Subject: Seabed crawler for mine search in the surf zone

We are a small firm that supplies search equipment to order, mostly to single navies and beach-clearance contractors. Divers can't work safely in breaking waves, so we need a battery-driven tracked crawler that drives off the beach and searches the seabed down to 10 m. We expect to sell twelve a year.

It must carry our search coil (potted, 284 x 96 x 24 mm), a gradiometer probe (25 mm across, 500 mm long), a forward camera with lamp, and an acoustic modem. The modem's transducer is 95 mm across and 60 mm high, on an M8 stud, and needs open water above it. Customers add up to 10 kg of their own instruments, which bolt to M6 holes on a 50 mm grid.

Two people carry it over the dunes, so nothing they lift at once may exceed 55 kg. It travels in a box measuring 1,150 x 650 x 550 mm inside. It should clear 60 mm stones, make 1.5 m/s on the beach and search at 0.6 m/s.

In surf it must hold its place in water passing at 1.5 m/s head-on and 1.1 m/s abeam, its own speed included. In calm water 0.8 and 0.6 m/s are enough. We need six hours' running in calm water and four in surf. With the power off, it must stay put on a 15 degree beach in any trim.

It will drive squarely into rocks at search speed and must carry on. A swimmer must be able to stop it by hand, and we must be able to haul a dead one back by rope. Sand, salt water and hosing down are daily life.

The parts for one vehicle should cost under 20,000 euros without the search instruments and modem. At our numbers we can't pay for tooling that serves only this product.

---

**Heavy in the surf, light on the dunes**

Two demands pull against each other. With a frontal area of about 0.154 m² and a drag coefficient of 1, water at 1.5 m/s pushes with 0.5 x 1025 x 0.154 x 1.5² = 178 N. At a grip of 0.5 on sand, the crawler must press on the seabed with 356 N to stand still. Yet two people may lift only 55 kg, and a vehicle full of sealed rooms is nearly weightless under water.

I first keep the sealed volume small. Within the frame, only the hull in the middle and the motors' tube are dry; the stern bay, bumper and camera pedestal flood. Sealing the stern bay as well would add about 13 litres, or 130 N of lift. The unballasted crawler weighs only 104 N in water (47.1 kg less 35.6 litres displaced), so it would float.

Flooding alone isn't enough for surf. Built-in ballast would bring the lift to 78.5 kg, which breaks the carrying limit. So the ballast is a separate load: two bins in the stern bay each take nine blocks of annealed 316 bar, 45 mm square and 108 mm long, through a hatch. That is 15.7 kg a bin. The wet weight becomes 78.5 x 9.81 less 39.5 litres of lift, or 373 N. Lead would be more compact, but I don't want it handled on a beach. Annealed 316 is also practically non-magnetic, which suits the gradiometer.

**Tracks and drive**

Wheels of 250 mm with a 5 mm belt and 7 mm cleats put the axles 137 mm above the ground. The side plates reach 63 mm below that, which leaves 74 mm of clearance. Three axles 289 mm apart give 578 mm of track on the ground, against 453 mm between track centres, so it can steer by skidding.

A moulded rubber track would need its own mould, and the cost aim rules that out. I cut the belt from fabric-cored natural rubber belting, splice it, and bond 44 cleats to it. The middle row of windows between its four strands takes the sprocket's teeth, two to a window. The sprocket is a laser-cut aluminium ring clamped between an HDPE disc and a backing ring.

Driving into the 1.5 m/s flow takes (178 + 0.15 x 373) x 0.1275 / 2 = 15 N·m at each sprocket. A 0.7 N·m servo motor through a 30:1 planetary reducer at 90% gives 18.9 N·m; I rate it at 18, with 30 for seconds. The reducer is rated at 25 N·m, 37 peak. At 4,000 rpm the track runs at 1.78 m/s.

The hardest duty is a pivot on dry sand with full bins. Skidding takes 0.7 x 770 x 0.578 / 4 / 0.453 x 0.1275 = 22 N·m a side, and rolling adds 0.15 x 770 / 2 x 0.1275 = 7. That is just under the 30 N·m peak, on friction that is guessed and must be measured. With 10 kg more on deck it comes to 33, so a laden crawler has to turn in wide arcs ashore; a 35:1 reducer would give 35 N·m at 1.53 m/s.

Motors inside the wheels would need two separate housings, with power cables led out to them through the water. Instead both units lie end to end in one 120 mm tube across the nose, each ending 9 mm short of the centreline. A cartridge closes each end of the tube and carries two 6005 bearings and two pressure-type lip seals. A welded neck leads the wires dry into the hull. The price is that changing a motor means taking a side plate off.

The front wheels drive and the rear ones tension. A jack screw moves each rear axle over 28 mm: 16 mm forward to fit the belt and 12 mm aft to stretch it. At 1 N·m the M8 screw pulls with about 1 / (0.2 x 0.008) = 625 N, or 312 N in each run, against a peak drive pull of 30 / 0.1275 = 235 N.

**A metal vehicle behind a metal detector**

Under the belly, the coil would lie flat against the aluminium hull, whose echo would swamp a target's. So the coil goes ahead of the frame, in a PVC case on acetal arms with glass-filled nylon screws. It lies 140 mm above the ground, and its detection depth must be tested there. The gradiometer lies inside the PVC bumper tube, farther forward still.

In surf trim at 0.6 m/s the crawler carries 0.5 x 78.5 x 0.6² = 14 J. If bumper and arms give 11 mm, the force peaks near 2,600 N. It passes through a heel on each arm into the bow bar, 70 mm from the side plate: 1,300 x 70 / 523 mm³ = 174 MPa at the screw holes, against 276 MPa yield. Another 10 kg on deck would raise force and stress by about 6%. At that deceleration each bin's weights push with 520 N, so the bins are screwed to the side plates and tied to each other.

**Dry rooms**

The hull is milled from 6061 plate, since a casting would need a pattern. Its 6 mm lid rests on a bulkhead as well as on the rim. At 10 m the larger span, 147 mm, sees about 0.65 x 0.1 x 147² / 6² = 39 MPa. The deck has 35 M6 holes on a 50 mm grid, seven across and five fore and aft. Columns 100 mm apart would leave customers only seven free holes beside our own instruments. The holes are blind, which keeps the deck sealed. Their bosses clear the battery straps by 1 mm, and the left pack's leads keep close to the bulkhead to pass one.

The camera and computer cards lie in one horizontal housing, because a mast would use up the box's height. The transducer stands on top, with open water above it. The detector has its own box on deck.

Two 25.2 V, 17.5 Ah packs hold 882 Wh. Two driver boards, a power board and a controller stand on a tray behind them, and gap pads take the drivers' heat to the tray. Except for the detector's arming link, wet cables end in coded plugs with locking sleeves, and no cable crosses a moving joint. The stop button is pressure-balanced, so depth doesn't press it; it drops the motor supply and closes the brakes.

**Making and building twelve a year**

Apart from the tracks and circuit boards, everything made here comes from plate, bar, tube, rod or sheet. Side plates are routed, cross members sawn and drilled on the mill, and most round parts turned. Sheet parts are laser-cut, then bent or rolled where needed. Motors, reducers, brakes, seals, connectors and packs are catalogue parts.

The nose is built on the bench and pushed into the hull. Tray, boards and packs follow, then the lid, frame, bins, wheels, bumper and deck instruments. The belts are walked on last, with the tensioners slack. Openings in the side plates let the sand be hosed out, and zinc anodes protect the aluminium.

**Check against the brief**

- Transport box: met, at 1,033 x 560 x 484 mm with the tensioners fully aft, inside 1,150 x 650 x 550.
- Carried mass: the nominal figure is 41 kg, but my sum with all instruments is about 47 kg. Under 55 kg either way; to be weighed. With 10 kg of customer's instruments on deck it would be 57 kg, so heavy ones have to be carried separately.
- Clearance: met, 74 mm against 60.
- Speed: 1.78 m/s ashore by calculation, against 1.5. 0.6 m/s under water is within the rated torque; to be tested.
- Surf: 186 N of grip against 178 N head-on and 166 N abeam. That is only 5% in hand head-on, before counting customers' instruments or rolling resistance, so it must be tested on real sand. A 2 m/s breaker will move it. Driving at 0.6 m/s takes 234 N, so the tracks slip. That slows the crawler, but it isn't carried off: the 1.5 m/s include its own speed, so the flow itself is 0.9 m/s, and 186 - 0.15 x 373 = 130 N of grip take it through water passing at 1.28 m/s. That leaves 0.38 m/s of headway. The 0.6 m/s is missed: it needs 178 / 0.35 = 509 N of wet weight, about 16 kg more steel, and larger packs, or else less drag.
- Calm water, bins empty: 52 N of grip against 51 N head-on and 49 N abeam, again without rolling resistance; to be tested. Driving adds 16 N, so here too the tracks slip at 0.6 m/s against a flow of 0.2 m/s: 52 - 16 = 36 N take it through water passing at 0.68 m/s, which leaves 0.48 m/s of headway; about 5 kg of weights in the bins would cure that, but cost running time. In still water 0.6 m/s needs only 28 + 16 = 44 N.
- Running time: 882 / 144 = 6.1 hours in calm water. With full bins I estimate 4.9 hours in still water. Both to be tested. Driving steadily against the 1.5 m/s flow takes 234 x 0.6 / 0.7 = 200 W for the tracks alone, and with the electronics that would miss four hours. But surf swings to and fro. Water moving at up to 0.9 m/s either way adds on average 0.5 x 1025 x 0.154 x 0.9² / 2 = 32 N to the drag in still water, or 32 x 0.6 / 0.7 = 27 W. On top of 882 / 4.9 = 180 W that gives 882 / 207 = 4.3 hours. It is only 6% more than the four asked for, so it has to be measured in surf. Calm or surf, these sums spend the full nominal capacity and leave nothing for cold or ageing, so the packs must grow or the draw fall.
- Slope: the brakes hold 2 x 18 / 0.1275 = 282 N, which is 19 degrees with full bins and deck load, against 15. Met.
- Square bump: the bow bar stays below yield in bending, but notches and repeated bumps aren't in that sum, so its fatigue life must be worked out. Its twist, from a push that comes in 43.5 mm above it, the arms and denting of the tube are to be tested. A hit on the tube's tip is a weak spot, because it levers about the nearer arm: 2,600 N there puts 2,600 x 470 / 380 x 70 / 523 = 430 MPa in the bow bar, past yield. The bar must grow from 12 to at least 16 mm.
- Depth of 10 m: the lid is sound on paper, at 39 of 276 MPa; every sealed room is to be pressure-tested.
- Deck load: met, 98 N against 9,400 N of water on the lid at 10 m. Grid: met, at 50 mm both ways. With our own instruments aboard 14 of the 35 holes stay free: twelve on the right, where the charging socket and relief valve must be left clear, and two in the middle, with 63 mm of height under the camera housing.
- Hand stop and rope eye: both provided. A pull equal to the weight with full bins and deck load, 870 N, puts 128 MPa in the stern bar, which yields at 276.
- Search instruments: met. Coil, gradiometer, camera, lamp and modem all have their places, and nothing stands above the transducer. The coil's groove, cut to 284 x 96 mm, still needs play.
- Sand, salt water and hosing: the shaft seals and the idlers' bushes are to be tested.
- Cost: not costed; the parts must be priced against 20,000 euros before release. No product-specific moulds or casting patterns are needed.

design.py (build123d, millimetres) builds the pieces and their assembly, and ends with product, the parts list, where each made piece names the folder of its shop programs. Its other words: bodies: what moves as one, the first standing still; joins: how the copies of a body hold; joints: a tree, each at 0 in the pose drawn; stops: copies that meet at the end of a range; couples: gears, screws, belts and cables; rolls: how it runs on the floor; cables: drawn only; order: each copy with the way it comes from, and how far; show: about six seconds of the product at work; along: threaded on before the wire is fixed; bends: pressed aside as the other moves; carries: the load of its use; yearly: how many are made in a year; spec: the ratings, loads, sizes and flows of such a product; drives: what moves each axis; harnesses: wires and cables with their ends, holds and runs, cut to length. Part 1 of 4:

FILE: design.py
"""Surf-zone crawler: a battery-driven, skid-steered seabed vehicle. Forward is -y, its left is +x."""
import math

from build123d import *


# ---------------------------------------------------------------- threads and fits
PORT = 11.11  # 7/16-20 UNF, the usual port of a wet bulkhead connector
SLEEVE, BUTTON = 16, 22  # fine threads of a plug's locking sleeve and of the stop button
PITCH = {3: 0.5, 4: 0.7, 5: 0.8, 6: 1, 8: 1.25, PORT: 1.27, SLEEVE: 1, BUTTON: 1}
TAP_DRILL = {3: 2.5, 4: 3.3, 5: 4.2, 6: 5, 8: 6.8, PORT: 9.9}
CLEAR = {3: 3.4, 4: 4.5, 5: 5.5, 6: 6.6, 8: 9}  # ISO 273, medium
SUNK_HEAD = 2.24  # ISO 10642 head, in diameters
PILOT_PLAY, SPIGOT_PLAY = 0.04, 0.1
CORD, GLAND_W, GLAND_DEPTH = 3, 4, 2.35  # radial O-rings and their grooves
WASHERS = {5: (10, 5.3, 1), 6: (12, 6.4, 1.6)}  # ISO 7089, under heads that bear on plastic
STANDOFF_HOLE = 4.2  # self-clinching standoff M3
CLINCH_HOLE = 6.4  # self-clinching nut M5

# ---------------------------------------------------------------- tracks and wheels
SIDES = (1, -1)  # left, right
WHEEL_D, AXLE_GAP, TRACK_X = 250, 289, 226.5  # the slack belt's pitch is just under the sprocket's, and grows to it under tension
BELT_T, STRAND_W, WINDOW_W = 5, 20, 9
BELT_W = 4 * STRAND_W + 3 * WINDOW_W
WINDOW_ROWS = [k * (STRAND_W + WINDOW_W) for k in (-1, 0, 1)]
CLEATS, CLEAT_W, CLEAT_TOP, CLEAT_H = 44, 8, 5, 7
CLEAT_SECTION = [(-CLEAT_W / 2, 0), (CLEAT_W / 2, 0), (CLEAT_TOP / 2, CLEAT_H), (-CLEAT_TOP / 2, CLEAT_H)]
PITCH_R = (WHEEL_D + BELT_T) / 2
LOOP = 4 * AXLE_GAP + 2 * math.pi * PITCH_R
CLEAT_PITCH = LOOP / CLEATS
AXLE_Z = WHEEL_D / 2 + BELT_T + CLEAT_H
WEB_T, RIM_W, RIM_BORE, RIB_D, RIB_W, NOTCH_W, NOTCH_R = 8, 21, 228, 258, 7, 24, 7
TEETH, TOOTH_GAP, FLANK, RING_T, RING_BORE, BACKING_T = 36, 8.6, 25, 5, 212, 6
NOTCH_AT = WHEEL_D / 2 - 0.3 + NOTCH_R
RING_SCREWS, RING_PCD = 18, 230
HUB_X = TRACK_X + RING_T / 2  # the face that a wheel is bolted to
HUB_D, HUB_FLANGE_D, HUB_FLANGE_T, HUB_PCD, HUB_SCREWS, HUB_NOSE = 40, 76, 12, 60, 6, 14
SKIRT_BORE, SKIRT_L = 68, 7  # sand labyrinth
BUSH_BORE, BUSH_D, BUSH_L, BUSH_FLANGE_D, BUSH_T = 20, 23, 16.5, 30, 1.5
IDLER_HUB_L, IDLER_FLANGE_T = 32, 16
AXLE_FLANGE_D, AXLE_FLANGE_T, AXLE_PCD, AXLE_PILOT_D, AXLE_PILOT_L = 64, 6, 44, 16, 4
END_FLOAT, WASHER_D, WASHER_T = 0.3, 30, 1.5

# ---------------------------------------------------------------- hull and frame
HALF_W, PLATE_T, PLATE_R = 190, 5, 63
PLATE_X = HALF_W + PLATE_T
DECK_Z = AXLE_Z + PLATE_R
HULL_Y, HULL_H, FLOOR_T, WALL_T, RIM, RIM_T, LID_T, LID_LIP = -84, 92, 6, 5, 18, 10, 6, 22
BAY_W, BAY_L, BAY_R = 2 * (HALF_W - RIM), 272, 10  # the dry room
RIM_Z = DECK_Z - LID_T
HULL_Z = RIM_Z - HULL_H
FLOOR_Z = HULL_Z + FLOOR_T
BAY_FRONT, BAY_REAR = HULL_Y - BAY_L / 2, HULL_Y + BAY_L / 2
BULKHEAD_Y, AISLE_W, NECK_PAD = -100, 44, 10
LID_CORD, LID_GROOVE_W, LID_GROOVE_DEPTH, LID_LAND = 3.53, 4.7, 2.7, 3
LID_EDGE, RIM_NOSE, LID_FRONT, LID_REAR = 6, 13, -163, 148
# The front row lies ahead of the pedestal and the rear row skips the box's place: the lid comes off with its payload
LID_SCREWS = [((HALF_W - LID_EDGE) * i / 7, LID_FRONT + (LID_REAR - LID_FRONT) * j / 5)
              for i in range(-7, 8, 2) for j in range(6) if abs(i) == 7 or j == 0 or (j == 5 and abs(i) != 5)]
GRID, BOSS_D, BOSS_H = 50, 16, 11  # payload holes, blind M6
DECK_ROWS = [-180 + GRID * k for k in range(5)]
DECK_HOLES = [(GRID * k, y) for k in range(-3, 4) for y in DECK_ROWS]
SIDE_PADS = [(-190, 24), (0, 48)]  # y, width
PLATE_SCREWS = [(-190, 114), (-190, 174), (-12, 174)]  # y, z
FLUSH_YS, FLUSH_D = (-135, 85), 76  # openings in the side plates, to hose the sand out
DOWELS, DOWEL_D, DOWEL_L, DOWEL_HOLE = [(-190, 144), (12, 174)], 8, 16, 8.1
PORT_Z, PORT_PAD, STEM_L, PORT_NUT_T, PORT_HOLE, PORT_BOSS = 150, 7, 19, 6.35, 11.3, 20
PORT_WALL = WALL_T + PORT_PAD
PORTS = {"box": 64, "link": 32, "depth": 0, "stop": -32}  # x on the rear wall
LID_PORTS = {"charge": (-120, -5), "relief": (-120, -55)}
STOP_Y, STOP_HOLE, STOP_BODY, STOP_TRAVEL = 240, 22.3, 28, 5  # IEC 60947-5-1 panel hole
BAR_T, BAR_H, BAR_SCREW_GAP = 12, 35, 23
BOW_Y, BOW_Z, STERN_Y = -368, 122.5, 342
COVER_T, COVER_FRONT, COVER_WRAP, COVER_NOTCH, COVER_WINDOW = 1.5, 71, 135, (170, 32), 24
CROSS_BARS, COVER_SCREWS, COVER_TIE = (125, 275), (-150, 0, 150), (85, 205)
CROSS_Z = DECK_Z - COVER_T - BAR_T / 2
BOW_SCREWS = [(BOW_Y, BOW_Z + s * BAR_SCREW_GAP / 2) for s in SIDES]  # M6: they take a bump's thrust and its twist
BAR_SCREWS = [(STERN_Y, AXLE_Z + s * BAR_SCREW_GAP / 2) for s in SIDES] + [(y, CROSS_Z) for y in CROSS_BARS]
TONGUE, TONGUE_R, SLIDE_H, SLIDE_T, SLIDE_PLAY, SLACKEN, TIGHTEN = 44, 6, 64, 20, 0.3, 16, 12
JACK_X, JACK_HOLE = 178, 8.2
ANODE_Y, ANODE_D, ANODE_T = -103, 32, 10  # under the battery piers
BALLAST, BALLAST_X, BALLAST_SCREW_GAP = (100, 50, 12), 62, 60
BIN, BIN_Y, BIN_T, BIN_FLANGE, BIN_FLANGE_H, BIN_GAP = (150, 142, 123), 179, 2, 26, 112, 0.2  # between the hull's plugs and the slide blocks
BIN_Z, BIN_TIE_L = AXLE_Z - PLATE_R, 2 * (HALF_W - BIN[0])
BIN_SCREW_GAPS, BIN_HOLE = (110, 74), 5.8  # ISO 273 coarse holes, as they lie across bends
BIN_SCREWS = [(BIN_Y + s * BIN_SCREW_GAPS[0] / 2, AXLE_Z + t * BIN_SCREW_GAPS[1] / 2) for s in SIDES for t in SIDES]
BIN_LIP, BIN_LIP_Z, BIN_FOOT_GAP, BIN_TIE_Z, BIN_TAB_W, BIN_TAB_L = (88, 22), 87.5, 70, 104, 6, 4
BIN_LIP_SCREWS, BIN_TIES = [[(BIN_Y + s * BIN_FOOT_GAP / 2, z) for s in SIDES] for z in (BIN_LIP_Z, BIN_TIE_Z)]
BIN_TABS = [(BIN_Y + s * (BIN[1] - BIN_T) / 2, CROSS_Z) for s in SIDES]
HATCH, HATCH_X, HATCH_Y = (92, 170), 138, sum(CROSS_BARS) / 2
HATCHWAY, HATCHWAY_Y, HATCH_R = (84, 110), 190, 8
BIN_KG = 15.7  # surf ballast, loaded on site: nine weights a bin, each 108 long, of annealed 316 bar 45 square

# ---------------------------------------------------------------- drive; all inside the tube
TUBE_D, TUBE_BORE, TUBE_SEAT = 120, 112, 113
FLANGE_T, PLUG_L, NOSE_D, NOSE_L, CARTRIDGE_PCD = 8, 15, 55, 22.5, 72
TUBE_L = 2 * (HALF_W - FLANGE_T) - 0.4  # floats between the cartridges, so that its neck finds the hull's bore
NECK_D, NECK_BORE, NECK_L, NECK_Y, NECK_CORD, NECK_GLAND = 35, 28, 25, -236, 2, 19
BEARING_BORE, BEARING_D, BEARING_W, BEARING_SPLIT, RELIEF_D, SHOULDER_D = 25, 47, 12, 32, 41, 30  # 6005
LAND_D, LAND_LEAD, LAND_RAMP = 24, 21.5, 3  # DIN 3760 land and lead-in; the bearing passes over it without touching
LAND_GROUND = 23.85  # its hard chrome brings it to 24 h11
SEAL_D, SEAL_W, SEAL_SEAT, SEAL_PLATE_D, SEAL_PLATE_T, SEAL_PCD = 35, 7, 8, 66, 3, 45
CLIP_GROOVE, CLIP_SLOT, CLIP_T = 49.5, 1.85, 1.75  # DIN 472, 47
SHAFT_X, COLLAR_D, COLLAR_T, STUB_D, STUB_L, SEAT_D = 183, 30, 2, 14, 19, 18
BEARING_XS = (SHAFT_X, SHAFT_X - COLLAR_T - BEARING_W)
STUB_X = BEARING_XS[1] - 1  # the shoulder that the coupling lies on
HUB_KEY, STUB_KEY = (6, 20, 3.5, 2.8), (5, 16, 3, 2.3)  # DIN 6885: width, length, depth in shaft and in hub
HUB_KEY_X, STUB_KEY_X = HUB_X + 1, STUB_X - STUB_L / 2
COUPLING_D, COUPLING_L = 28, 38
GEAR_X, GEAR_D, GEAR_L, GEAR_PILOT, GEAR_PCD, GEAR_KEY_Z, RATIO = 125, 62, 58, 40, 52, 14, 30
BELL_D, BELL_BORE, BELL_FLOOR, BELL_FLANGE_D, BELL_FLANGE_T, BELL_PCD, BELL_PILOT = 69, 62, 6, 103, 7, 92, 4
BELL_L = HALF_W - FLANGE_T - PLUG_L - GEAR_X
MOTOR_X, MOTOR_D, MOTOR_L, MOTOR_FLANGE_T, MOTOR_PCD, MOTOR_SHAFT, MOTOR_FLAT = GEAR_X - GEAR_L, 76, 36, 5, 90, 8, 3.5
BRAKE_X, BRAKE_D, BRAKE_L, BRAKE_PCD = MOTOR_X - MOTOR_L, 48, 14, 42
ENCODER_X, ENCODER_D, ENCODER_L, ENCODER_PCD = BRAKE_X - BRAKE_L, 35, 8, 26

# ---------------------------------------------------------------- batteries and boards
PACK, PACK_X, PAD_T, PAD_SQUEEZE = (142, 95, 68), 96, 3, 1  # five nested rows of seven 18650 cells, 139 x 83, and the protection board beside them
PACK_Y = (BAY_FRONT + BULKHEAD_Y) / 2
STRAP_Z, STRAP_W, STRAP_T, STRAP_SPAN = FLOOR_Z + PACK[2] + 2 * (PAD_T - PAD_SQUEEZE), 30, 2, 106
EAR_GAP, EAR_H = PACK[0] + 1, 14
TRAY, TRAY_Y, TRAY_Z = (332, 124, 2), -28, FLOOR_Z + 10
TRAY_SCREWS = [(s * 130, y) for s in SIDES for y in (-62, 18)]
TIE_PITCH = 9
REAR_TIES, AISLE_TIES = [(s * 48, 20) for s in SIDES], [(s * k * TIE_PITCH / 2, -80) for k in (1, 3) for s in SIDES]
BOARD_T, BOARD_Z, BOARD_EDGE = 1.6, TRAY_Z + 8, 4.5
DRIVER_SIZE, BOARD_SIZE = (60, 90), (72, 110)
BOARDS = {"Driver board-1": (58, -40, 0, DRIVER_SIZE), "Driver board-2": (-58, -40, 180, DRIVER_SIZE),
          "Power board-1": (-129, -30, 0, BOARD_SIZE), "Controller board-1": (129, -30, 0, BOARD_SIZE)}
DRIVER_SOCKETS = {"J1": (12, -39), "J2": (-21, -12), "J3": (-23, 24), "J4": (8, 39)}
GAP_PAD, GAP_PAD_AT = (10, 44, BOARD_Z - TRAY_Z - TRAY[2] + PAD_SQUEEZE), (-19, DRIVER_SOCKETS["J2"][1])  # under a driver's phase copper, beside its transistors
POWER_SOCKETS = {"J1": (-14, -47), "J2": (14, -47), "J3": (28, -26), "J4": (28, 3), "J5": (14, 50), "J6": (30, 38), "J7": (2.5, 39),
                 "J8": (30, 15), "J9": (30, 24), "J10": (-31, -38), "J11": (31, -38)}
CONTROL_SOCKETS = {"J1": (-15, 49), "J2": (-29, 2), "J3": (-29, -36), "J4": (-29, 33), "J5": (13, 49), "J6": (-29, 17), "J7": (-29, -18), "J9": (-16, -49)}
PROBE = (8, 20, 5)
PHASES, CAN_PINS, STOP_PINS, BRAKE_PINS = ["U", "V", "W"], ["CANH", "CANL", "GND"], ["KEY", "ON"], ["ON", "BRAKE"]
LEAK_PINS, TUBE_LEAK_PINS, CHARGE_PINS = ["LEAK", "GND"], ["TUBE_LEAK", "GND"], ["CHARGE", "GND", "THERM1", "CHARGE", "GND", "THERM2"]
ENCODER_PINS = ["+5V", "GND", "ENC_A", "ENC_B", "ENC_Z", "HALL_U", "HALL_V", "HALL_W"]
LOGIC_PINS, DEPTH_PINS = ["+12V", "GND", "RUN", "VOLTS", "PRECHARGE", "LEFT_VOLTS", "RIGHT_VOLTS"], ["+5V", "SCL", "SDA", "GND"]
LINK_PINS, BOX_PINS = ["+12V", "GND", "LINK_TX", "LINK_RX"], ["BOX_12V", "GND", "BOX_TX", "BOX_RX"]

# ---------------------------------------------------------------- search coil and bumper
ARM_X, ARM_T, ARM_NOSE, ARM_CHIN, ARM_HEEL, ARM_RELIEF, ARM_SCREW_GAP = 120, 25, 9, 60, 154, 6.5, 18
ARM_LAND, ARM_DIP, HEEL_GAP = (-7, 11), 3, 2  # the washer's seat fore and aft of its screw; the relief's depth; room for the heel to spring back
BUMPER_TURN = 20  # its screws go in from below and aft
CASE, CASE_Y, CASE_Z = (300, 112, 36), -456, BOW_Z + BAR_H / 2
CASE_SCREW_GAP, CASE_WALL, CASE_DECK, COIL_W, COIL_H, COIL_R, CASE_EDGE = 36, 8, 6, 12, 24, 20, 1.5
COIL_END, COIL_SLOT = CASE[0] / 2 - CASE_WALL, 8
EYE_AT, EYE_TURN, COIL_OUT = (-40, -411), 15, (COIL_W / 2 - COIL_END, -430)
BUMPER_D, BUMPER_BORE, BUMPER_L, BUMPER_Y, BUMPER_Z = 75, 69, 560, -553, 166
CARRIER_T, CARRIER_END_X, SENSOR_D, SENSOR_L, FLOOD_HOLE = 16, 225, 25, 500, 10
LEAD_ANGLE, RIBBON_LEAD_X = 55, 150
LEAD_SLOT_W, LEAD_SLOT_L = 8, 16  # in the back of the tube's left end
RIBBON_T, RIBBON_W, RIBBON_L, RIBBON_TILT, TIE_X, TIE_W, TIE_T = 3, 22, 544, 8, 250, 4.8, 1.3

# ---------------------------------------------------------------- camera housing
CAMERA_Z, DRUM_Y, DRUM_D, DRUM_BORE, DRUM_SEAT, DRUM_L, DRUM_BACK = 338, -238, 180, 171, 172, 98, 6
BARREL_Y, BARREL_D, BARREL_BORE, BARREL_SEAT, BARREL_L = DRUM_Y + DRUM_L, 150, 142, 144, 285
REAR_Y = BARREL_Y + BARREL_L
SPIGOT_L, SPIGOT_WALL, SPIGOT_SCREW, SPIGOT_GLAND = 22, 12, 7.5, 17
MOUTH_STEP, MOUTH_L, MOUTH_RAMP = 1, 11.5, 30
CAP_D, CAP_T, CAP_WALL, APERTURE = 188, 12, 8, 40
WINDOW_D, WINDOW_T, WINDOW_SINK, WINDOW_RING, WINDOW_CORD, WINDOW_GLAND = 58, 8, 2, 46, 2, (2.8, 1.5)
BEZEL_D, BEZEL_BORE, BEZEL_T, BEZEL_PCD = 78, 48, 8, 68.5
CAP_PORTS = {"transducer": (0, 35, 90), "lamp": (-36, 8, 180), "housing": (36, 8, -90)}  # x, height, way of the plug
SLED_W, SLED_T, SLED_L, SLED_DROP, SLED_TAB, SLED_TAB_H, SLED_R = 100, 2, 368, 33, 52, 19, 2
SLED_Z = CAMERA_Z - SLED_DROP
SLED_SCREWS = [(s * 15, -44.5) for s in SIDES]
CARD, CARD_Y, CARD_STEP, CARD_POST = (95.9, 90.2), 10, 15.24, 10  # PC/104
CARD_HOLES = [(x, CARD_Y + y) for x, y in ((42.9, 36.2), (42.9, -37.5), (-42.9, 40), (-42.9, -40))]  # PC/104
CARD_ZS = [SLED_Z + CARD_POST + k * (CARD_STEP + BOARD_T) for k in range(3)]
MODULE_Y, MODULE_L, MODULE_SCREW_GAP, COMPASS_Y = -188, 70, 40, -105
SONAR_Y, SONAR_D, SONAR_H, SONAR_BOSS, SONAR_SKIRT = -58, 95, 60, 10, 22
SHIM = (90, 70, 0.5)  # peeled until the transducer, screwed home, has its cable aft
SONAR_Z = CAMERA_Z + BARREL_D / 2 + SONAR_BOSS
LAMP_R, LAMP_ANGLE, LAMP_Y, LAMP_BEZEL, LAMP_BEZEL_L, LAMP_D, LAMP_L = 128.5, 138.5, -224, 68, 21, 50, 49
BRACKET_D, BRACKET_T, BRACKET_W = 64, 12, 30
BASE, BASE_Y, BASE_POCKET, DRAIN = (160, 122, 30), -181, (78, 102, 23), 8
KEEL_Y, KEEL_W, KEEL_T, KEEL_PLAY = -190, 30, 12, 0.2
CRADLE_Z = DECK_Z + BASE[2]
CRADLE_YS, CRADLE_T, CRADLE_FOOT, CRADLE_TOP, CRADLE_H, CRADLE_SCREW = (-237, -167), 25, 150, 116, 32, (58, 7)
BAND_Y, BAND_W, BAND_T = -148, 10, 0.8
SADDLE_T, SADDLE_FOOT, SADDLE_FOOT_H, SADDLE_W, SADDLE_H = 20, 124, 10, 70, 69
COUNTERBORE, DECK_SINK, CRADLE_SINK, BAND_WAY = 15, 13, 11, (12, 1.5)  # in the pedestal

# ---------------------------------------------------------------- payload box
BOX, BOX_X, BOX_Y, BOX_WALL, BOX_FLOOR, BOX_R, BOX_COVER_T = (62, 245, 103), 123, -35.5, 5.5, 5, 22, 6
BOX_SCREWS = [(s * (BOX[0] / 2 - 6), t * (BOX[1] / 2 - 6)) for s in SIDES for t in SIDES]
BOX_CORD, BOX_GROOVE_W, BOX_GROOVE_DEPTH, BOX_LAND, BOX_SPIGOT = 1.8, 2.4, 1.35, 1.5, 6
RACK_T, RACK_R, RACK_X, RACK_W, RACK_FRONT, RACK_REAR = 3, 4, 86, 76, -238, 89
RAIL_L, RAIL_H, RAIL_LIP, RAIL_WINDOW, RAIL_WINDOW_GAP = 74, 70, 20, (24, 28), 32
RACK_SCREWS = [(3 * GRID, DECK_ROWS[0]), (GRID, DECK_ROWS[2]), (GRID, DECK_ROWS[3])]
BOX_Z = DECK_Z + RACK_T
BOX_TOP = BOX_Z + BOX[2] + BOX_COVER_T
TOP_PORT_Y, LINK_YS, BOX_TIE_Y = 50, (-85, 5), -55
BOW_PORTS = {"coil": (-14, 218), "gradiometer": (14, 218), "bumper": (0, 241)}  # x from the middle and z on the box's front
DETECTOR, DETECTOR_Y = (38, 70, 50), -30
DETECTOR_TOP = BOX_Z + BOX_FLOOR + DETECTOR[2]
HEX_T, SOCKET_H, PLUG_Z, PLUG_TAIL, STRAIGHT_L = 5, 12, 22, 30, 40  # wet connectors: heights over the wall, an angled plug's tail, a straight plug

UP = (Align.CENTER, Align.CENTER, Align.MIN)
DOWN = (Align.CENTER, Align.CENTER, Align.MAX)
CUT = Mode.SUBTRACT
FLIP = Rot(180, 0, 0)


# ================================================================ features
def disc(d, z0, z1, mode=Mode.ADD):
    with Locations((0, 0, z0)):
        Cylinder(d / 2, z1 - z0, align=UP, mode=mode)


def bore(d, z0, z1):
    disc(d, z0, z1, CUT)


def block(w, l, z0, z1, at=(0, 0), mode=Mode.ADD):
    with Locations((*at, z0)):
        Box(w, l, z1 - z0, align=UP, mode=mode)


def hexagon(flats, z0, z1, mode=Mode.ADD):
    with BuildSketch(Plane.XY.offset(z0), mode=Mode.PRIVATE) as outline:
        RegularPolygon(flats / 2, 6, major_radius=False)
    extrude(outline.sketch, z1 - z0, mode=mode)


def slab(w, l, r, z0, z1, at=(0, 0), mode=Mode.ADD):
    with BuildSketch(Plane(origin=(*at, z0)), mode=Mode.PRIVATE) as outline:
        RectangleRounded(w, l, r)
    extrude(outline.sketch, z1 - z0, mode=mode)


def racetrack(w, l, r, width, z0, z1, mode=Mode.ADD):
    """A band of that width round the outside of a rounded rectangle."""
    with BuildSketch(Plane.XY.offset(z0), mode=Mode.PRIVATE) as band:
        RectangleRounded(w + 2 * width, l + 2 * width, r + width)
        RectangleRounded(w, l, r, mode=CUT)
    extrude(band.sketch, z1 - z0, mode=mode)


def groove(d0, d1, z0, z1):
    with BuildSketch(Plane.XY.offset(z0), mode=Mode.PRIVATE) as ring:
        Circle(d1 / 2)
        Circle(d0 / 2, mode=CUT)
    extrude(ring.sketch, z1 - z0, mode=CUT)


def gland(seat, z):
    """The groove of a radial O-ring that seals in a bore of that diameter."""
    groove(seat - 2 * GLAND_DEPTH, seat + 1, z - GLAND_W / 2, z + GLAND_W / 2)


def drilled(d, depth):
    Cylinder(d / 2, depth, align=DOWN, mode=CUT)


def tapped(m, depth):
    """A blind thread; the tap drill goes two pitches further."""
    drilled(m, depth)
    drilled(TAP_DRILL[m], depth + 2 * PITCH[m])


def countersunk(m, depth):
    drilled(CLEAR[m], depth)
    Cone(CLEAR[m] / 2, SUNK_HEAD * m / 2, (SUNK_HEAD * m - CLEAR[m]) / 2, align=DOWN, mode=CUT)


def keyseat(key, d, z):
    with BuildSketch(key_plane(key, d, z), mode=Mode.PRIVATE) as slot:
        SlotOverall(key[1], key[0])
    extrude(slot.sketch, key[0], mode=CUT)


def keyway(key, d, z0, z1):
    reach = d / 2 + key[3]
    block(reach, key[0], z0, z1, (reach / 2, 0), CUT)


def rims(part, *where):
    """The circular edges about z at each (diameter, z)."""
    return [e for e in part.edges().filter_by(GeomType.CIRCLE) for d, z in where
            if abs(2 * e.radius - d) < 0.25 and (e.arc_center - Vector(0, 0, z)).length < 0.01]


# ================================================================ places
def facing(point, way):
    return Location(Plane(origin=point, z_dir=way))


def polar(r, angle):
    return r * math.cos(math.radians(angle)), r * math.sin(math.radians(angle))


def bolt_circle(pcd, count, z, start=0, flip=False):
    return [Pos(*polar(pcd / 2, start + 360 * k / count), z) * (FLIP if flip else Pos()) for k in range(count)]


def radial(d, z, angles=(45, 135, 225, 315)):
    return [facing((*polar(d / 2, a), z), (*polar(1, a), 0)) for a in angles]


def key_plane(key, d, z):
    return Plane(origin=(d / 2 - key[2], 0, z), x_dir=(0, 0, 1), z_dir=(1, 0, 0))


def on_axle(side, y, x):
    """On an axle's line, x out from the middle: z points outboard, y up."""
    return Location(Plane(origin=(side * x, y, AXLE_Z), x_dir=(0, side, 0), z_dir=(side, 0, 0)))


def on_camera(y):
    """On the camera's axis: z points forward, y up."""
    return Location(Plane(origin=(0, y, CAMERA_Z), x_dir=(1, 0, 0), z_dir=(0, -1, 0)))


def on_belt(s):
    """On the belt's pitch line, s along it from the middle of the lower run: z points outward."""
    half, s = divmod((s + AXLE_GAP) % LOOP, LOOP / 2)
    wrap = math.degrees(max(s - 2 * AXLE_GAP, 0) / PITCH_R)
    return Rot(180 * (1 - half), 0, 0) * Pos(0, max(AXLE_GAP - s, -AXLE_GAP), 0) * Rot(wrap, 0, 0) * Pos(0, 0, PITCH_R)


def board_place(copy):
    x, y, turn, _ = BOARDS[copy]
    return Location((x, y, BOARD_Z), (0, 0, turn))


def board_holes(size):
    return [(s * (size[0] / 2 - BOARD_EDGE), t * (size[1] / 2 - BOARD_EDGE)) for s in SIDES for t in SIDES]


BOARD_POSTS = [(x + u, y + v) for x, y, _, size in BOARDS.values() for u, v in board_holes(size)]
IDLERS = [(side, y) for side in SIDES for y in (0, AXLE_GAP)]
BUMPER = Location(Plane(origin=(0, BUMPER_Y, BUMPER_Z), x_dir=(0, 1, 0), z_dir=(1, 0, 0)))
BUMPER_TUBE = BUMPER * Rot(0, 0, BUMPER_TURN)
RIBBON = BUMPER * Rot(0, 0, 180 - RIBBON_TILT)
LAMP = on_camera(LAMP_Y) * Rot(0, 0, LAMP_ANGLE - 90) * Pos(0, LAMP_R, 0)
HULL_PORT = {name: Location(Plane(origin=(x, BAY_REAR + WALL_T, PORT_Z), x_dir=(0, 0, 1), z_dir=(0, 1, 0))) for name, x in PORTS.items()}
# Connectors for angled plugs sit in plain holes, and are turned to their cables' way before their nuts are tightened. The others are screwed in.
ANGLED = {"box": HULL_PORT["box"], "link": HULL_PORT["link"],
          **{name: on_camera(REAR_Y + CAP_T) * Pos(x, h, 0) * Rot(0, 0, way) * FLIP for name, (x, h, way) in CAP_PORTS.items()},
          "detector": Location((BOX_X, TOP_PORT_Y, BOX_TOP), (0, 0, 90))}
STRAIGHT = {"stop": HULL_PORT["stop"], **{name: facing((BOX_X + x, BOX_Y - BOX[1] / 2, z), (0, -1, 0)) for name, (x, z) in BOW_PORTS.items()}}
CONNECTORS = {**ANGLED, **STRAIGHT, "charge": Pos(*LID_PORTS["charge"], DECK_Z)}
VALVES = {"hull relief": Pos(*LID_PORTS["relief"], DECK_Z), "housing relief": on_camera(REAR_Y + CAP_T) * FLIP}
SEALED = {**CONNECTORS, **VALVES, "depth": HULL_PORT["depth"]}
ANGLED_PLUGS = {**ANGLED, "button": Location(Plane(origin=(0, STOP_Y, DECK_Z - STOP_BODY + HEX_T), x_dir=(0, -1, 0), z_dir=(0, 0, -1)))}
PLUGS = {**ANGLED_PLUGS, **STRAIGHT}
# Leak probes lie at the bottom of the hull, the motor tube and the camera housing
PROBES = [Pos(0, -150, FLOOR_Z), Location((0, -AXLE_GAP, AXLE_Z - math.sqrt(TUBE_BORE ** 2 - PROBE[0] ** 2) / 2), (0, 0, 90)),
          on_camera(REAR_Y - SLED_T) * Pos(0, -48, 0)]
HULL_ANODES = [Pos(s * PACK_X, ANODE_Y, HULL_Z) * FLIP for s in SIDES]
BALLAST_SCREWS = [s * BALLAST_X + t * BALLAST_SCREW_GAP / 2 for s in SIDES for t in SIDES]
FEED_THROUGHS = [Location((BOX_X, y, BOX_TOP), (0, 0, 90 * s)) for y, s in zip(LINK_YS, SIDES)]


# ================================================================ hull and frame
def make_hull():
    """The dry tub: battery bay ahead of the bulkhead, boards behind it."""
    with BuildPart() as hull:
        with BuildSketch() as outside:
            RectangleRounded(BAY_W + 2 * WALL_T, BAY_L + 2 * WALL_T, BAY_R)
            for y, width in SIDE_PADS:
                with Locations((0, y - HULL_Y)):
                    Rectangle(2 * HALF_W, width)
            fillet([v for v in outside.vertices() if abs(abs(v.X) - BAY_W / 2 - WALL_T) < 0.01 and abs(v.Y) < BAY_L / 2 - BAY_R], BAY_R)
        extrude(amount=HULL_H - RIM_T)
        slab(2 * HALF_W, BAY_L + 2 * RIM + RIM_NOSE, LID_EDGE, HULL_H - RIM_T, HULL_H, (0, -RIM_NOSE / 2))
        with BuildSketch(Plane.XY.offset(FLOOR_T)) as bay:
            Rectangle(BAY_W, BAY_L)
            with Locations([(s * (BAY_W + AISLE_W) / 4, BULKHEAD_Y + WALL_T / 2 - HULL_Y) for s in SIDES]):
                Rectangle((BAY_W - AISLE_W) / 2, WALL_T, mode=CUT)
            fillet([v for v in bay.vertices() if abs(v.X) > AISLE_W], BAY_R)
            for end, half, pad in ((-1, AISLE_W / 2, NECK_PAD), (1, max(PORTS.values()) + 12, PORT_PAD)):
                with Locations(Location((0, end * BAY_L / 2), 90 + 90 * end)):
                    Trapezoid(2 * (half + 2 * pad), pad, 30, align=(Align.CENTER, Align.MIN), mode=CUT)
            fillet([v for v in bay.vertices() if abs(v.Y) > BAY_L / 2 - 0.01 and abs(v.X) < BAY_W / 3], BAY_R)
        extrude(amount=HULL_H, mode=CUT)
        with BuildSketch(Plane.XY.offset(FLOOR_T)) as piers:  # carry the battery straps
            for s in SIDES:
                with Locations([Location((t * PACK_X, PACK_Y - HULL_Y + s * (BULKHEAD_Y - PACK_Y)), 90 + 90 * s) for t in SIDES]):
                    Rectangle(14, 12, align=(Align.CENTER, Align.MIN))
                    Rectangle(40, 2, align=(Align.CENTER, Align.MAX))
            fillet([v for v in piers.vertices() if abs(abs(v.X) - PACK_X) < 8 and abs(v.Y + HULL_Y - PACK_Y) > STRAP_SPAN / 2], BAY_R)
        extrude(amount=STRAP_Z - FLOOR_Z)
        with Locations([(x, y - HULL_Y, TRAY_Z - HULL_Z) for x, y in TRAY_SCREWS]):
            Cylinder(BOSS_D / 2, TRAY_Z - FLOOR_Z, align=DOWN)
            tapped(4, 8)
        racetrack(BAY_W + 2 * LID_LAND, BAY_L + 2 * LID_LAND, BAY_R + LID_LAND, LID_GROOVE_W, HULL_H - LID_GROOVE_DEPTH, HULL_H, CUT)
        with Locations([(x, y, HULL_H) for x, y in LID_SCREWS]):
            tapped(4, 11.5)
        with Locations([(s * PACK_X, PACK_Y - HULL_Y + t * STRAP_SPAN / 2, STRAP_Z - HULL_Z) for s in SIDES for t in SIDES]):
            tapped(4, 8)
        for s in SIDES:
            with Locations([facing((s * HALF_W, y - HULL_Y, z - HULL_Z), (s, 0, 0)) for y, z in PLATE_SCREWS]):
                tapped(6, 12.5)
            with Locations([facing((s * HALF_W, y - HULL_Y, z - HULL_Z), (s, 0, 0)) for y, z in DOWELS]):
                drilled(DOWEL_D, DOWEL_L - PLATE_T + 1)
            with Locations([Pos(0, -HULL_Y, -HULL_Z) * on_axle(s, 0, HALF_W) * p for p in bolt_circle(AXLE_PCD, 4, 0, 45)]):
                tapped(5, 11)
        with Locations(facing((0, -BAY_L / 2 - WALL_T, AXLE_Z - HULL_Z), (0, -1, 0))):
            drilled(NECK_D, WALL_T + NECK_PAD)
            Cone(NECK_D / 2, NECK_D / 2 + 1, 1, align=DOWN, mode=CUT)
        for name, place in HULL_PORT.items():
            with Locations(Pos(0, -HULL_Y, -HULL_Z) * place):
                drilled(PORT_HOLE if name in ANGLED else PORT, PORT_WALL)
        with Locations([Pos(0, -HULL_Y, -HULL_Z) * p for p in HULL_ANODES]):
            tapped(6, 12)
    return hull.part


def make_lid():
    with BuildPart() as lid:
        slab(2 * HALF_W - 0.6, BAY_L + 2 * RIM + LID_LIP, 3, 0, LID_T, (0, -LID_LIP / 2))
        with Locations([(x, y - HULL_Y, LID_T) for x, y in DECK_HOLES]):
            Cylinder(BOSS_D / 2, LID_T + BOSS_H, align=DOWN)
            tapped(6, 12)
        with Locations([(x, y - HULL_Y, LID_T) for x, y in LID_PORTS.values()]):
            Cylinder(PORT_BOSS / 2, LID_T + BOSS_H, align=DOWN)
            drilled(PORT, LID_T + BOSS_H)
        with Locations([(x, y, LID_T) for x, y in LID_SCREWS]):
            countersunk(4, LID_T)
    return lid.part


def make_side_plate():
    """Drawn about the middle axle, x aft and y up; the lobe at its nose carries the bow bar."""
    with BuildPart() as plate:
        with BuildSketch() as outline:
            SlotCenterToCenter(2 * AXLE_GAP, 2 * PLATE_R)
            with Locations((BOW_Y - BAR_T, BOW_Z - AXLE_Z)):
                Rectangle(PLATE_R, BAR_H + BAR_T, align=(Align.MIN, Align.CENTER))
            fillet([v for v in outline.vertices() if v.X < -AXLE_GAP - 1], 10)
            with Locations((AXLE_GAP + (TIGHTEN - SLACKEN) / 2, 0)):
                RectangleRounded(TONGUE + SLACKEN + TIGHTEN, TONGUE + SLIDE_PLAY, TONGUE_R, mode=CUT)
            with Locations((DOWELS[1][0], DOWELS[1][1] - AXLE_Z)):  # the second dowel only keeps the plate from turning
                SlotCenterToCenter(1, DOWEL_HOLE, mode=CUT)
            with Locations([(y, 0) for y in FLUSH_YS]):
                Circle(FLUSH_D / 2, mode=CUT)
        extrude(amount=PLATE_T)
        bore(AXLE_PILOT_D, 0, PLATE_T)
        with Locations((-AXLE_GAP, 0, PLATE_T)):
            drilled(NOSE_D, PLATE_T)
            with Locations(bolt_circle(CARTRIDGE_PCD, 6, 0)):
                drilled(CLEAR[5], PLATE_T)
        with Locations(bolt_circle(AXLE_PCD, 4, PLATE_T, 45)):
            drilled(CLEAR[5], PLATE_T)
        for places, d in ((PLATE_SCREWS + BOW_SCREWS + BIN_TABS, CLEAR[6]), (BAR_SCREWS, CLEAR[5]), (BIN_SCREWS + BIN_LIP_SCREWS, BIN_HOLE), (DOWELS[:1], DOWEL_HOLE)):
            with Locations([(y, z - AXLE_Z, PLATE_T) for y, z in places]):
                drilled(d, PLATE_T)
    return plate.part


def bar(height, screws, m=5):
    """A bar from side plate to side plate, tapped in both ends."""
    Box(2 * HALF_W, BAR_T, height)
    with Locations([facing((s * HALF_W, 0, z), (s, 0, 0)) for s in SIDES for z in screws]):
        tapped(m, 13)


def make_bow_bar():
    with BuildPart() as bow:
        bar(BAR_H, (-BAR_SCREW_GAP / 2, BAR_SCREW_GAP / 2), m=6)
        with Locations([facing((s * ARM_X, BAR_T / 2, t * ARM_SCREW_GAP / 2), (0, 1, 0)) for s in SIDES for t in SIDES]):
            drilled(CLEAR[6], BAR_T)
    return bow.part


def make_stern_bar():
    with BuildPart() as stern:
        bar(BAR_H, (-BAR_SCREW_GAP / 2, BAR_SCREW_GAP / 2))
        for xs, d in (((JACK_X, -JACK_X), JACK_HOLE), (BALLAST_SCREWS, 6), ((0,), 8)):
            with Locations([facing((x, BAR_T / 2, 0), (0, 1, 0)) for x in xs]):
                drilled(d, BAR_T)
    return stern.part


def make_cross_bar():
    with BuildPart() as cross:
        bar(BAR_T, (0,))
        with Locations([(x, 0, BAR_T / 2) for x in COVER_SCREWS]):
            drilled(4, BAR_T)
    return cross.part


def make_stern_cover():
    """Deck over the free-flooding stern bay, drawn about the rear axle; windows pass the jack screws and the eye, hatchways the ballast."""
    with BuildPart() as cover:
        with BuildSketch(Plane.YZ):
            Circle(PLATE_R)
            Circle(PLATE_R - COVER_T, mode=CUT)
            Polygon((0, 0), *[polar(2 * PLATE_R, a) for a in (90 - COVER_WRAP, 90 - COVER_WRAP / 2, 90)], align=None, mode=Mode.INTERSECT)
            with Locations((0, PLATE_R)):
                Rectangle(AXLE_GAP - COVER_FRONT, COVER_T, align=Align.MAX)
        extrude(amount=HALF_W - 0.5, both=True)
        slab(COVER_NOTCH[0], 2 * COVER_NOTCH[1], 10, 0, PLATE_R, (0, COVER_FRONT - AXLE_GAP), CUT)
        for s in SIDES:
            slab(*HATCHWAY, HATCH_R, 0, PLATE_R, (s * HATCH_X, HATCHWAY_Y - AXLE_GAP), CUT)
        with BuildSketch(*[Plane.YZ.offset(x) for x in (-JACK_X, 0, JACK_X)]):
            Polygon((0, 0), polar(2 * PLATE_R, -COVER_WINDOW / 2), polar(2 * PLATE_R, COVER_WINDOW / 2), align=None)
        extrude(amount=COVER_WINDOW / 2, both=True, mode=CUT)
        with Locations([(x, y - AXLE_GAP, PLATE_R) for x in COVER_SCREWS for y in CROSS_BARS]):
            drilled(CLEAR[4], COVER_T)
        with Locations((0, STOP_Y - AXLE_GAP, PLATE_R)):
            drilled(STOP_HOLE, COVER_T)
        with BuildSketch(Plane.XY.offset(PLATE_R)):  # a bridge for a cable tie
            with Locations((COVER_TIE[0], COVER_TIE[1] - AXLE_GAP)), GridLocations(TIE_PITCH, 0, 2, 1):
                SlotOverall(9, 3, rotation=90)
        extrude(amount=-COVER_T, mode=CUT)
    return cover.part


def make_ballast_bin():
    """A flooded bin in which the weights stand three by three. The side plate, at x = 0, is its fourth wall; flanges and inboard wall pass under the cross bar."""
    w, l, h = BIN
    heel, span = 2 * BIN_T, w - BIN_T - BIN_GAP
    screw_holes, lip_holes, tie_holes = [[(y - BIN_Y, z - BIN_Z) for y, z in places] for places in (BIN_SCREWS, BIN_LIP_SCREWS, BIN_TIES)]
    with BuildPart() as tub:
        with BuildSketch(Plane.YZ.offset(-heel)) as trough:
            Rectangle(l, h, align=(Align.CENTER, Align.MIN))
            with Locations((0, BIN_T)):
                Rectangle(l - 2 * BIN_T, h, align=(Align.CENTER, Align.MIN), mode=CUT)
            fillet(trough.vertices().group_by(Axis.Y)[1], BIN_T)
            fillet(trough.vertices().group_by(Axis.Y)[0], heel)
        extrude(amount=2 * heel - span)
        with BuildSketch(*[Plane.XZ.offset(BIN_Y - y) for y, _ in BIN_TABS]) as tab:  # two tabs locate it in the side plate
            with Locations((-heel, CROSS_Z - BIN_Z)):
                Rectangle(heel + BIN_TAB_L, BIN_TAB_W, align=(Align.MIN, Align.CENTER))
            chamfer(tab.vertices().group_by(Axis.X)[-1], 1)
        extrude(amount=BIN_T / 2, both=True)
        with BuildSketch(Plane(origin=(-span / 2, 0, heel + BIN_T))):  # four flanges
            RectangleRounded(span, l, heel)
            RectangleRounded(span - 2 * BIN_T, l - 2 * BIN_T, BIN_T, mode=CUT)
            Rectangle(w, l - 2 * BIN_FLANGE, mode=CUT)
        extrude(amount=BIN_FLANGE_H - heel - BIN_T)
        for s, (length, height) in zip(SIDES, (BIN_LIP, (l - 2 * (heel + BIN_T), BIN_FLANGE_H))):  # the floor's lip on the side plate, and the inboard wall
            with BuildSketch(Plane(origin=(-w / 2, 0, 0), x_dir=(s, 0, 0), z_dir=(0, -s, 0))) as wall:
                Rectangle(w / 2, height, align=Align.MIN)
                with Locations((-BIN_T, BIN_T)):
                    Rectangle(w / 2, height, align=Align.MIN, mode=CUT)
                fillet(wall.vertices().sort_by_distance((w / 2 - BIN_T, BIN_T))[0], BIN_T)
                fillet(wall.vertices().sort_by_distance((w / 2, 0))[0], heel)
            extrude(amount=length / 2, both=True)
        with BuildSketch(Plane.YZ), Locations(screw_holes + lip_holes):
            Circle(CLINCH_HOLE / 2)
        extrude(amount=-span, mode=CUT)
        with Locations([facing((-w, y, z), (-1, 0, 0)) for y, z in screw_holes + tie_holes]):
            drilled(BIN_HOLE, BIN_T)
        with Locations((-w / 2, 0, BIN_T)), GridLocations(w / 2, l / 2, 2, 2):
            drilled(FLOOD_HOLE, BIN_T)
    return tub.part


def make_bin_tie():
    """Joins the bins' feet, so that their load does not twist the side plates."""
    with BuildPart() as tie:
        Box(BIN_TIE_L, BAR_T, BAR_T)
        with Locations([facing((s * BIN_TIE_L / 2, 0, 0), (s, 0, 0)) for s in SIDES]):
            tapped(5, 13)
    return tie.part


def make_ballast_hatch():
    """Lies on the stern cover, under two of its screws."""
    with BuildPart() as hatch:
        slab(*HATCH, HATCH_R, 0, COVER_T)
        with Locations([(COVER_SCREWS[-1] - HATCH_X, y - HATCH_Y, COVER_T) for y in CROSS_BARS]):
            drilled(CLEAR[4], COVER_T)
    return hatch.part


def make_slide_block():
    """The tongue is shorter than the side plate is thick, so that four screws from inboard clamp the plate between block and axle."""
    with BuildPart() as slide:
        slab(TONGUE, TONGUE, TONGUE_R, -PLATE_T, -SLIDE_PLAY)
        slab(TONGUE, SLIDE_H, 3, -PLATE_T - SLIDE_T, -PLATE_T)
        drilled(AXLE_PILOT_D, AXLE_PILOT_L + 1)
        with Locations(bolt_circle(AXLE_PCD, 4, 0, 45)):
            drilled(CLEAR[5], PLATE_T + SLIDE_T)
        with Locations(facing((TONGUE / 2, 0, JACK_X - PLATE_X), (1, 0, 0))):
            drilled(8, TONGUE / 2)
        with Locations(facing((-TONGUE / 2, 0, JACK_X - PLATE_X), (-1, 0, 0))):
            drilled(CLEAR[8], TONGUE / 2)
    return slide.part

# ================================================================ drive
def make_motor_tube():
    with BuildPart() as tube:
        disc(TUBE_D, -TUBE_L / 2, TUBE_L / 2)
        bore(TUBE_BORE, -TUBE_L / 2, TUBE_L / 2)
        with Locations([facing((0, 0, s * TUBE_L / 2), (0, 0, s)) for s in SIDES]):
            drilled(TUBE_SEAT, PLUG_L + 1)
        chamfer(rims(tube, *[(TUBE_SEAT, s * TUBE_L / 2) for s in SIDES]), 1)
        with Locations(radial(TUBE_D, 0, (90,))):
            drilled(NECK_D, 10)
    return tube.part


def make_neck():
    """Dry way from the tube into the hull; a motor's plug passes it beside all the other leads."""
    with BuildPart() as neck:
        disc(NECK_D - 2 * SPIGOT_PLAY, 0, NECK_L)
        bore(NECK_BORE, 0, NECK_L)
        chamfer(neck.edges().filter_by(GeomType.CIRCLE), 0.6)
        groove(NECK_D - 3.1, NECK_D + 1, NECK_GLAND - 1.35, NECK_GLAND + 1.35)
    return neck.part


def make_cartridge():
    """Closes the motor tube and houses the shaft's bearings and seals; z = 0 lies on the side plate."""
    back = -FLANGE_T - PLUG_L
    mouth, shoulder, clip = back - BELL_PILOT, BEARING_XS[0] + BEARING_W - HALF_W, BEARING_XS[1] - HALF_W
    with BuildPart() as cartridge:
        disc(NOSE_D - PILOT_PLAY, 0, NOSE_L)
        disc(TUBE_D, -FLANGE_T, 0)
        disc(TUBE_SEAT - SPIGOT_PLAY, back, -FLANGE_T)
        disc(BELL_BORE - PILOT_PLAY, mouth, back)
        bore(BEARING_D, mouth, shoulder)
        bore(RELIEF_D, shoulder, shoulder + 1)
        bore(SHOULDER_D, shoulder, SEAL_SEAT)
        bore(SEAL_D, SEAL_SEAT, NOSE_L)
        chamfer(rims(cartridge, (NOSE_D, NOSE_L), (TUBE_SEAT, back), (BELL_BORE, mouth)), 1)
        chamfer(rims(cartridge, (SEAL_D, NOSE_L), (BEARING_D, mouth)), 0.5)
        gland(TUBE_SEAT, back + PLUG_L / 2)
        bore(CLIP_GROOVE, clip - CLIP_SLOT, clip)
        with Locations(bolt_circle(CARTRIDGE_PCD, 6, 0)):
            tapped(5, 12.5)
        with Locations(bolt_circle(BELL_PCD, 4, back, 45, flip=True)):
            tapped(5, 10.5)
        with Locations(bolt_circle(SEAL_PCD, 4, NOSE_L, 45)):
            tapped(3, 8)
    return cartridge.part


def make_seal_plate():
    with BuildPart() as plate:
        disc(SEAL_PLATE_D, 0, SEAL_PLATE_T)
        bore(LAND_D + 0.8, 0, SEAL_PLATE_T)
        with Locations(bolt_circle(SEAL_PCD, 4, SEAL_PLATE_T, 45)):
            countersunk(3, SEAL_PLATE_T)
    return plate.part


def make_drive_shaft():
    """z = 0 is the collar's outer face. The bearing seats are 25 k6; the seal land is hard chromed and plunge ground."""
    stub, seat, end = STUB_X - SHAFT_X, HUB_X - HUB_FLANGE_T - SHAFT_X, HUB_X + HUB_NOSE - 0.5 - SHAFT_X
    with BuildPart() as shaft:
        disc(STUB_D - 0.02, stub - STUB_L, stub)
        disc(BEARING_BORE + 0.01, stub, BEARING_W)
        disc(LAND_GROUND, BEARING_W, seat - LAND_RAMP)
        with Locations((0, 0, BEARING_W)):
            Cone((BEARING_BORE + 0.01) / 2, LAND_GROUND / 2, 1, align=UP)
        with Locations((0, 0, seat)):
            Cone(LAND_GROUND / 2, LAND_LEAD / 2, LAND_RAMP, align=DOWN)
        disc(COLLAR_D, -COLLAR_T, 0)
        disc(SEAT_D - 0.02, seat, end)
        chamfer(rims(shaft, (STUB_D, stub - STUB_L), (BEARING_BORE, stub), (SEAT_D, end)), 0.5)
        keyseat(STUB_KEY, STUB_D, STUB_KEY_X - SHAFT_X)
        keyseat(HUB_KEY, SEAT_D, HUB_KEY_X - SHAFT_X)
        with Locations((0, 0, end)):
            tapped(6, 12)
    return shaft.part


def make_coupling():
    with BuildPart() as sleeve:
        disc(COUPLING_D, -COUPLING_L, 0)
        bore(STUB_D, -COUPLING_L, 0)
        chamfer(sleeve.edges().filter_by(GeomType.CIRCLE), 0.5)
        keyway(STUB_KEY, STUB_D, -COUPLING_L, 0)
    return sleeve.part


def make_motor_bell():
    with BuildPart() as bell:
        disc(BELL_D, 0, BELL_L)
        disc(BELL_FLANGE_D, BELL_L - BELL_FLANGE_T, BELL_L)
        bore(BELL_BORE, BELL_FLOOR, BELL_L)
        bore(GEAR_PILOT, 0, BELL_FLOOR)
        chamfer(rims(bell, (BELL_BORE, BELL_L), (GEAR_PILOT, 0), (BELL_D, 0)), 0.5)
        with Locations(bolt_circle(GEAR_PCD, 4, BELL_FLOOR)):
            drilled(CLEAR[5], BELL_FLOOR)
        with Locations(bolt_circle(BELL_PCD, 4, BELL_L, 45)):
            drilled(CLEAR[5], BELL_FLANGE_T)
    return bell.part


# Reducer, motor, brake and encoder are bought: only their outsides and what turns are drawn, without gears, springs or windings
def motor_flange(z0, z1):
    with BuildSketch(Plane.XY.offset(z0), mode=Mode.PRIVATE) as square:
        RectangleRounded(MOTOR_D + 1, MOTOR_D + 1, 8, rotation=45)
    extrude(square.sketch, z1 - z0)


def make_reducer_case():
    with BuildPart() as case:
        disc(GEAR_D, -GEAR_L, 0)
        disc(GEAR_PILOT - PILOT_PLAY, 0, 3)
        motor_flange(-GEAR_L, 10 - GEAR_L)
        bore(20.06, -14, 3)
        bore(50, -42, -14)
        bore(16.06, -GEAR_L, -42)
        bore(30, -GEAR_L, 3 - GEAR_L)
        with Locations(bolt_circle(GEAR_PCD, 4, 0)):
            drilled(5, 12)
        with Locations(bolt_circle(MOTOR_PCD, 4, -GEAR_L, flip=True)):
            drilled(4, 10)
    return case.part


def make_reducer_output():
    with BuildPart() as carrier:
        disc(48, -41.8, -14.2)
        disc(20, -14.2, GEAR_KEY_Z - STUB_L / 2)
        disc(STUB_D - 0.02, 0, GEAR_KEY_Z + STUB_L / 2)
        chamfer(rims(carrier, (STUB_D, GEAR_KEY_Z + STUB_L / 2)), 0.5)
        keyseat(STUB_KEY, STUB_D, GEAR_KEY_Z)
    return carrier.part


def make_reducer_sun():
    with BuildPart() as sun:
        disc(16, 3 - GEAR_L, -42.2)
        bore(MOTOR_SHAFT + 0.03, -GEAR_L, -42.2)
    return sun.part


def make_motor_stator():
    with BuildPart() as stator:
        disc(MOTOR_D, -MOTOR_L, 0)
        disc(30 - PILOT_PLAY, 0, 2)
        motor_flange(-MOTOR_FLANGE_T, 0)
        bore(MOTOR_SHAFT + 0.06, -MOTOR_L, 2)
        bore(45, 9 - MOTOR_L, -7)
        with Locations(bolt_circle(MOTOR_PCD, 4, 0)):
            drilled(CLEAR[4], MOTOR_FLANGE_T)
        with Locations(bolt_circle(BRAKE_PCD, 4, -MOTOR_L, 45, flip=True)):
            drilled(3, 7)
    return stator.part


def make_motor_rotor():
    tail = -MOTOR_L - BRAKE_L - 5
    with BuildPart() as rotor:
        disc(MOTOR_SHAFT, tail, 15)
        disc(44, 9.2 - MOTOR_L, -7.2)
        block(2, MOTOR_SHAFT, tail, -MOTOR_L, (MOTOR_FLAT + 1, 0), CUT)
    return rotor.part


def make_brake_body():
    with BuildPart() as body:
        disc(BRAKE_D, -BRAKE_L, 0)
        bore(MOTOR_SHAFT + 4.06, -BRAKE_L, 0)
        bore(36, -6, -2)
        with Locations(bolt_circle(BRAKE_PCD, 4, 0, 45)):
            drilled(CLEAR[3], BRAKE_L)
        with Locations(bolt_circle(ENCODER_PCD, 2, -BRAKE_L, 90, flip=True)):
            drilled(3, 5)
    return body.part


def make_brake_disc():
    """Its hub is driven by the flat on the motor's shaft."""
    with BuildPart() as lining:
        disc(35, -5.8, -2.2)
        disc(MOTOR_SHAFT + 4, -10, -0.5)
        with BuildSketch():
            Circle(MOTOR_SHAFT / 2 + 0.015)
            with Locations((MOTOR_FLAT + 1.02, 0)):
                Rectangle(2, MOTOR_SHAFT, mode=CUT)
        extrude(amount=-BRAKE_L, mode=CUT)
    return lining.part


def make_encoder():
    with BuildPart() as encoder:
        disc(ENCODER_D, -ENCODER_L, 0)
        chamfer(rims(encoder, (ENCODER_D, -ENCODER_L)), 1)
        drilled(MOTOR_SHAFT + 1, 6)
        with Locations(bolt_circle(ENCODER_PCD, 2, 0, 90)):
            drilled(CLEAR[3], ENCODER_L)
    return encoder.part


# ================================================================ wheels and tracks
def make_drive_hub():
    with BuildPart() as hub:
        disc(HUB_D - SPIGOT_PLAY, 0, HUB_NOSE)
        disc(HUB_FLANGE_D, -HUB_FLANGE_T - SKIRT_L, 0)
        bore(SKIRT_BORE, -HUB_FLANGE_T - SKIRT_L, -HUB_FLANGE_T)
        bore(SEAT_D, -HUB_FLANGE_T, HUB_NOSE)
        chamfer(rims(hub, (HUB_D, HUB_NOSE)), 1)
        chamfer(rims(hub, (SEAT_D, -HUB_FLANGE_T)), 0.3)
        keyway(HUB_KEY, SEAT_D, -HUB_FLANGE_T, HUB_NOSE)
        with Locations(bolt_circle(HUB_PCD, HUB_SCREWS, 0)):
            drilled(6, HUB_FLANGE_T)
    return hub.part


def wheel_holes(z):
    bore(HUB_D, z - WEB_T, z)
    with Locations(bolt_circle(HUB_PCD, HUB_SCREWS, z)):
        drilled(CLEAR[6], WEB_T)


def make_drive_disc():
    with BuildPart() as wheel:
        disc(WHEEL_D, 0, WEB_T)
        wheel_holes(WEB_T)
        with Locations(bolt_circle(RING_PCD, RING_SCREWS, WEB_T)):
            drilled(CLEAR[5], WEB_T)
    return wheel.part


def make_sprocket_ring():
    """Two teeth enter each of the belt's middle windows."""
    root, tip = WHEEL_D / 2 - 0.2, WHEEL_D / 2 + BELT_T - 0.1
    flare = TOOTH_GAP / 2 + (BELT_T + 1) * math.tan(math.radians(FLANK))
    with BuildPart() as ring:
        with BuildSketch():
            Circle(tip)
            Circle(RING_BORE / 2, mode=CUT)
            with PolarLocations(root, TEETH):
                Polygon((0, TOOTH_GAP / 2), (0, -TOOTH_GAP / 2), (BELT_T + 1, -flare), (BELT_T + 1, flare), align=None, mode=CUT)
            with PolarLocations(RING_PCD / 2, RING_SCREWS):
                Circle(CLEAR[5] / 2, mode=CUT)
        extrude(amount=-RING_T)
    return ring.part


def make_backing_ring():
    with BuildPart() as ring:
        disc(WHEEL_D, -BACKING_T, 0)
        bore(RING_BORE, -BACKING_T, 0)
        with Locations(bolt_circle(RING_PCD, RING_SCREWS, 0)):
            drilled(5, BACKING_T)
    return ring.part


def make_idler_wheel():
    """The rib runs in the belt's middle gap, so it is notched for the webs like the sprocket."""
    middle = WEB_T - RIM_W / 2
    with BuildPart() as wheel:
        disc(WHEEL_D, WEB_T - RIM_W, WEB_T)
        with BuildSketch(Plane.XY.offset(middle)):
            Circle(RIB_D / 2)
        extrude(amount=RIB_W / 2, both=True)
        with BuildSketch():
            with PolarLocations(NOTCH_AT, TEETH // 2, 90):
                SlotOverall(NOTCH_W, 2 * NOTCH_R, rotation=90)
        extrude(amount=RIM_W, both=True, mode=CUT)
        bore(RIM_BORE, WEB_T - RIM_W, 0)
        wheel_holes(WEB_T)
    return wheel.part


def make_middle_wheel():
    """It rolls on straight belt, where notches would not keep step with the webs, so its rim is plain."""
    with BuildPart() as wheel:
        disc(WHEEL_D, WEB_T - RIM_W, WEB_T)
        chamfer(wheel.edges().filter_by(GeomType.CIRCLE), 1)
        bore(RIM_BORE, WEB_T - RIM_W, 0)
        wheel_holes(WEB_T)
    return wheel.part


def make_idler_hub():
    front = HUB_NOSE - BUSH_T
    with BuildPart() as hub:
        disc(HUB_D - SPIGOT_PLAY, front - IDLER_HUB_L, front)
        disc(HUB_FLANGE_D, -IDLER_FLANGE_T, 0)
        bore(BUSH_D, front - IDLER_HUB_L, front)
        chamfer(rims(hub, (HUB_D, front), (BUSH_D, front), (BUSH_D, front - IDLER_HUB_L)), 0.8)
        with Locations(bolt_circle(HUB_PCD, HUB_SCREWS, 0)):
            drilled(6, IDLER_FLANGE_T)
    return hub.part


def make_stub_axle():
    """The plain holes take the screws into the hull, the tapped ones those of a slide block."""
    end = HUB_X + HUB_NOSE + END_FLOAT / 2 - PLATE_X
    with BuildPart() as axle:
        disc(AXLE_PILOT_D - PILOT_PLAY, -AXLE_PILOT_L, 0)
        disc(AXLE_FLANGE_D, 0, AXLE_FLANGE_T)
        disc(BUSH_FLANGE_D, 0, end - IDLER_HUB_L - 2 * BUSH_T - END_FLOAT)
        disc(BUSH_BORE - 0.1, 0, end)
        chamfer(rims(axle, (BUSH_BORE, end), (AXLE_PILOT_D, -AXLE_PILOT_L), (AXLE_FLANGE_D, AXLE_FLANGE_T)), 0.6)
        with Locations(bolt_circle(AXLE_PCD, 4, AXLE_FLANGE_T, 45)):
            drilled(CLEAR[5], AXLE_FLANGE_T)
        with Locations(bolt_circle(AXLE_PCD, 4, AXLE_FLANGE_T)):
            drilled(5, AXLE_FLANGE_T)
        with Locations((0, 0, end)):
            tapped(6, 12.5)
    return axle.part


def make_belt():
    """Four strands, tied by a web under each cleat."""
    with BuildPart() as belt:
        with BuildSketch(Plane.YZ):
            SlotCenterToCenter(2 * AXLE_GAP, WHEEL_D + 2 * BELT_T)
            SlotCenterToCenter(2 * AXLE_GAP, WHEEL_D, mode=CUT)
        extrude(amount=BELT_W / 2, both=True)
        with BuildSketch(*[Plane.YZ.offset(x) for x in WINDOW_ROWS]):
            for k in range(CLEATS):
                corners = [(on_belt(k * CLEAT_PITCH + s * (CLEAT_PITCH - CLEAT_W) / 2) * Pos(0, 0, t * BELT_T)).position
                           for s, t in ((-1, -1), (-1, 1), (1, 1), (1, -1))]
                Polygon(*[(p.Y, p.Z) for p in corners], align=None)
        extrude(amount=WINDOW_W / 2, both=True, mode=CUT)
    return belt.part
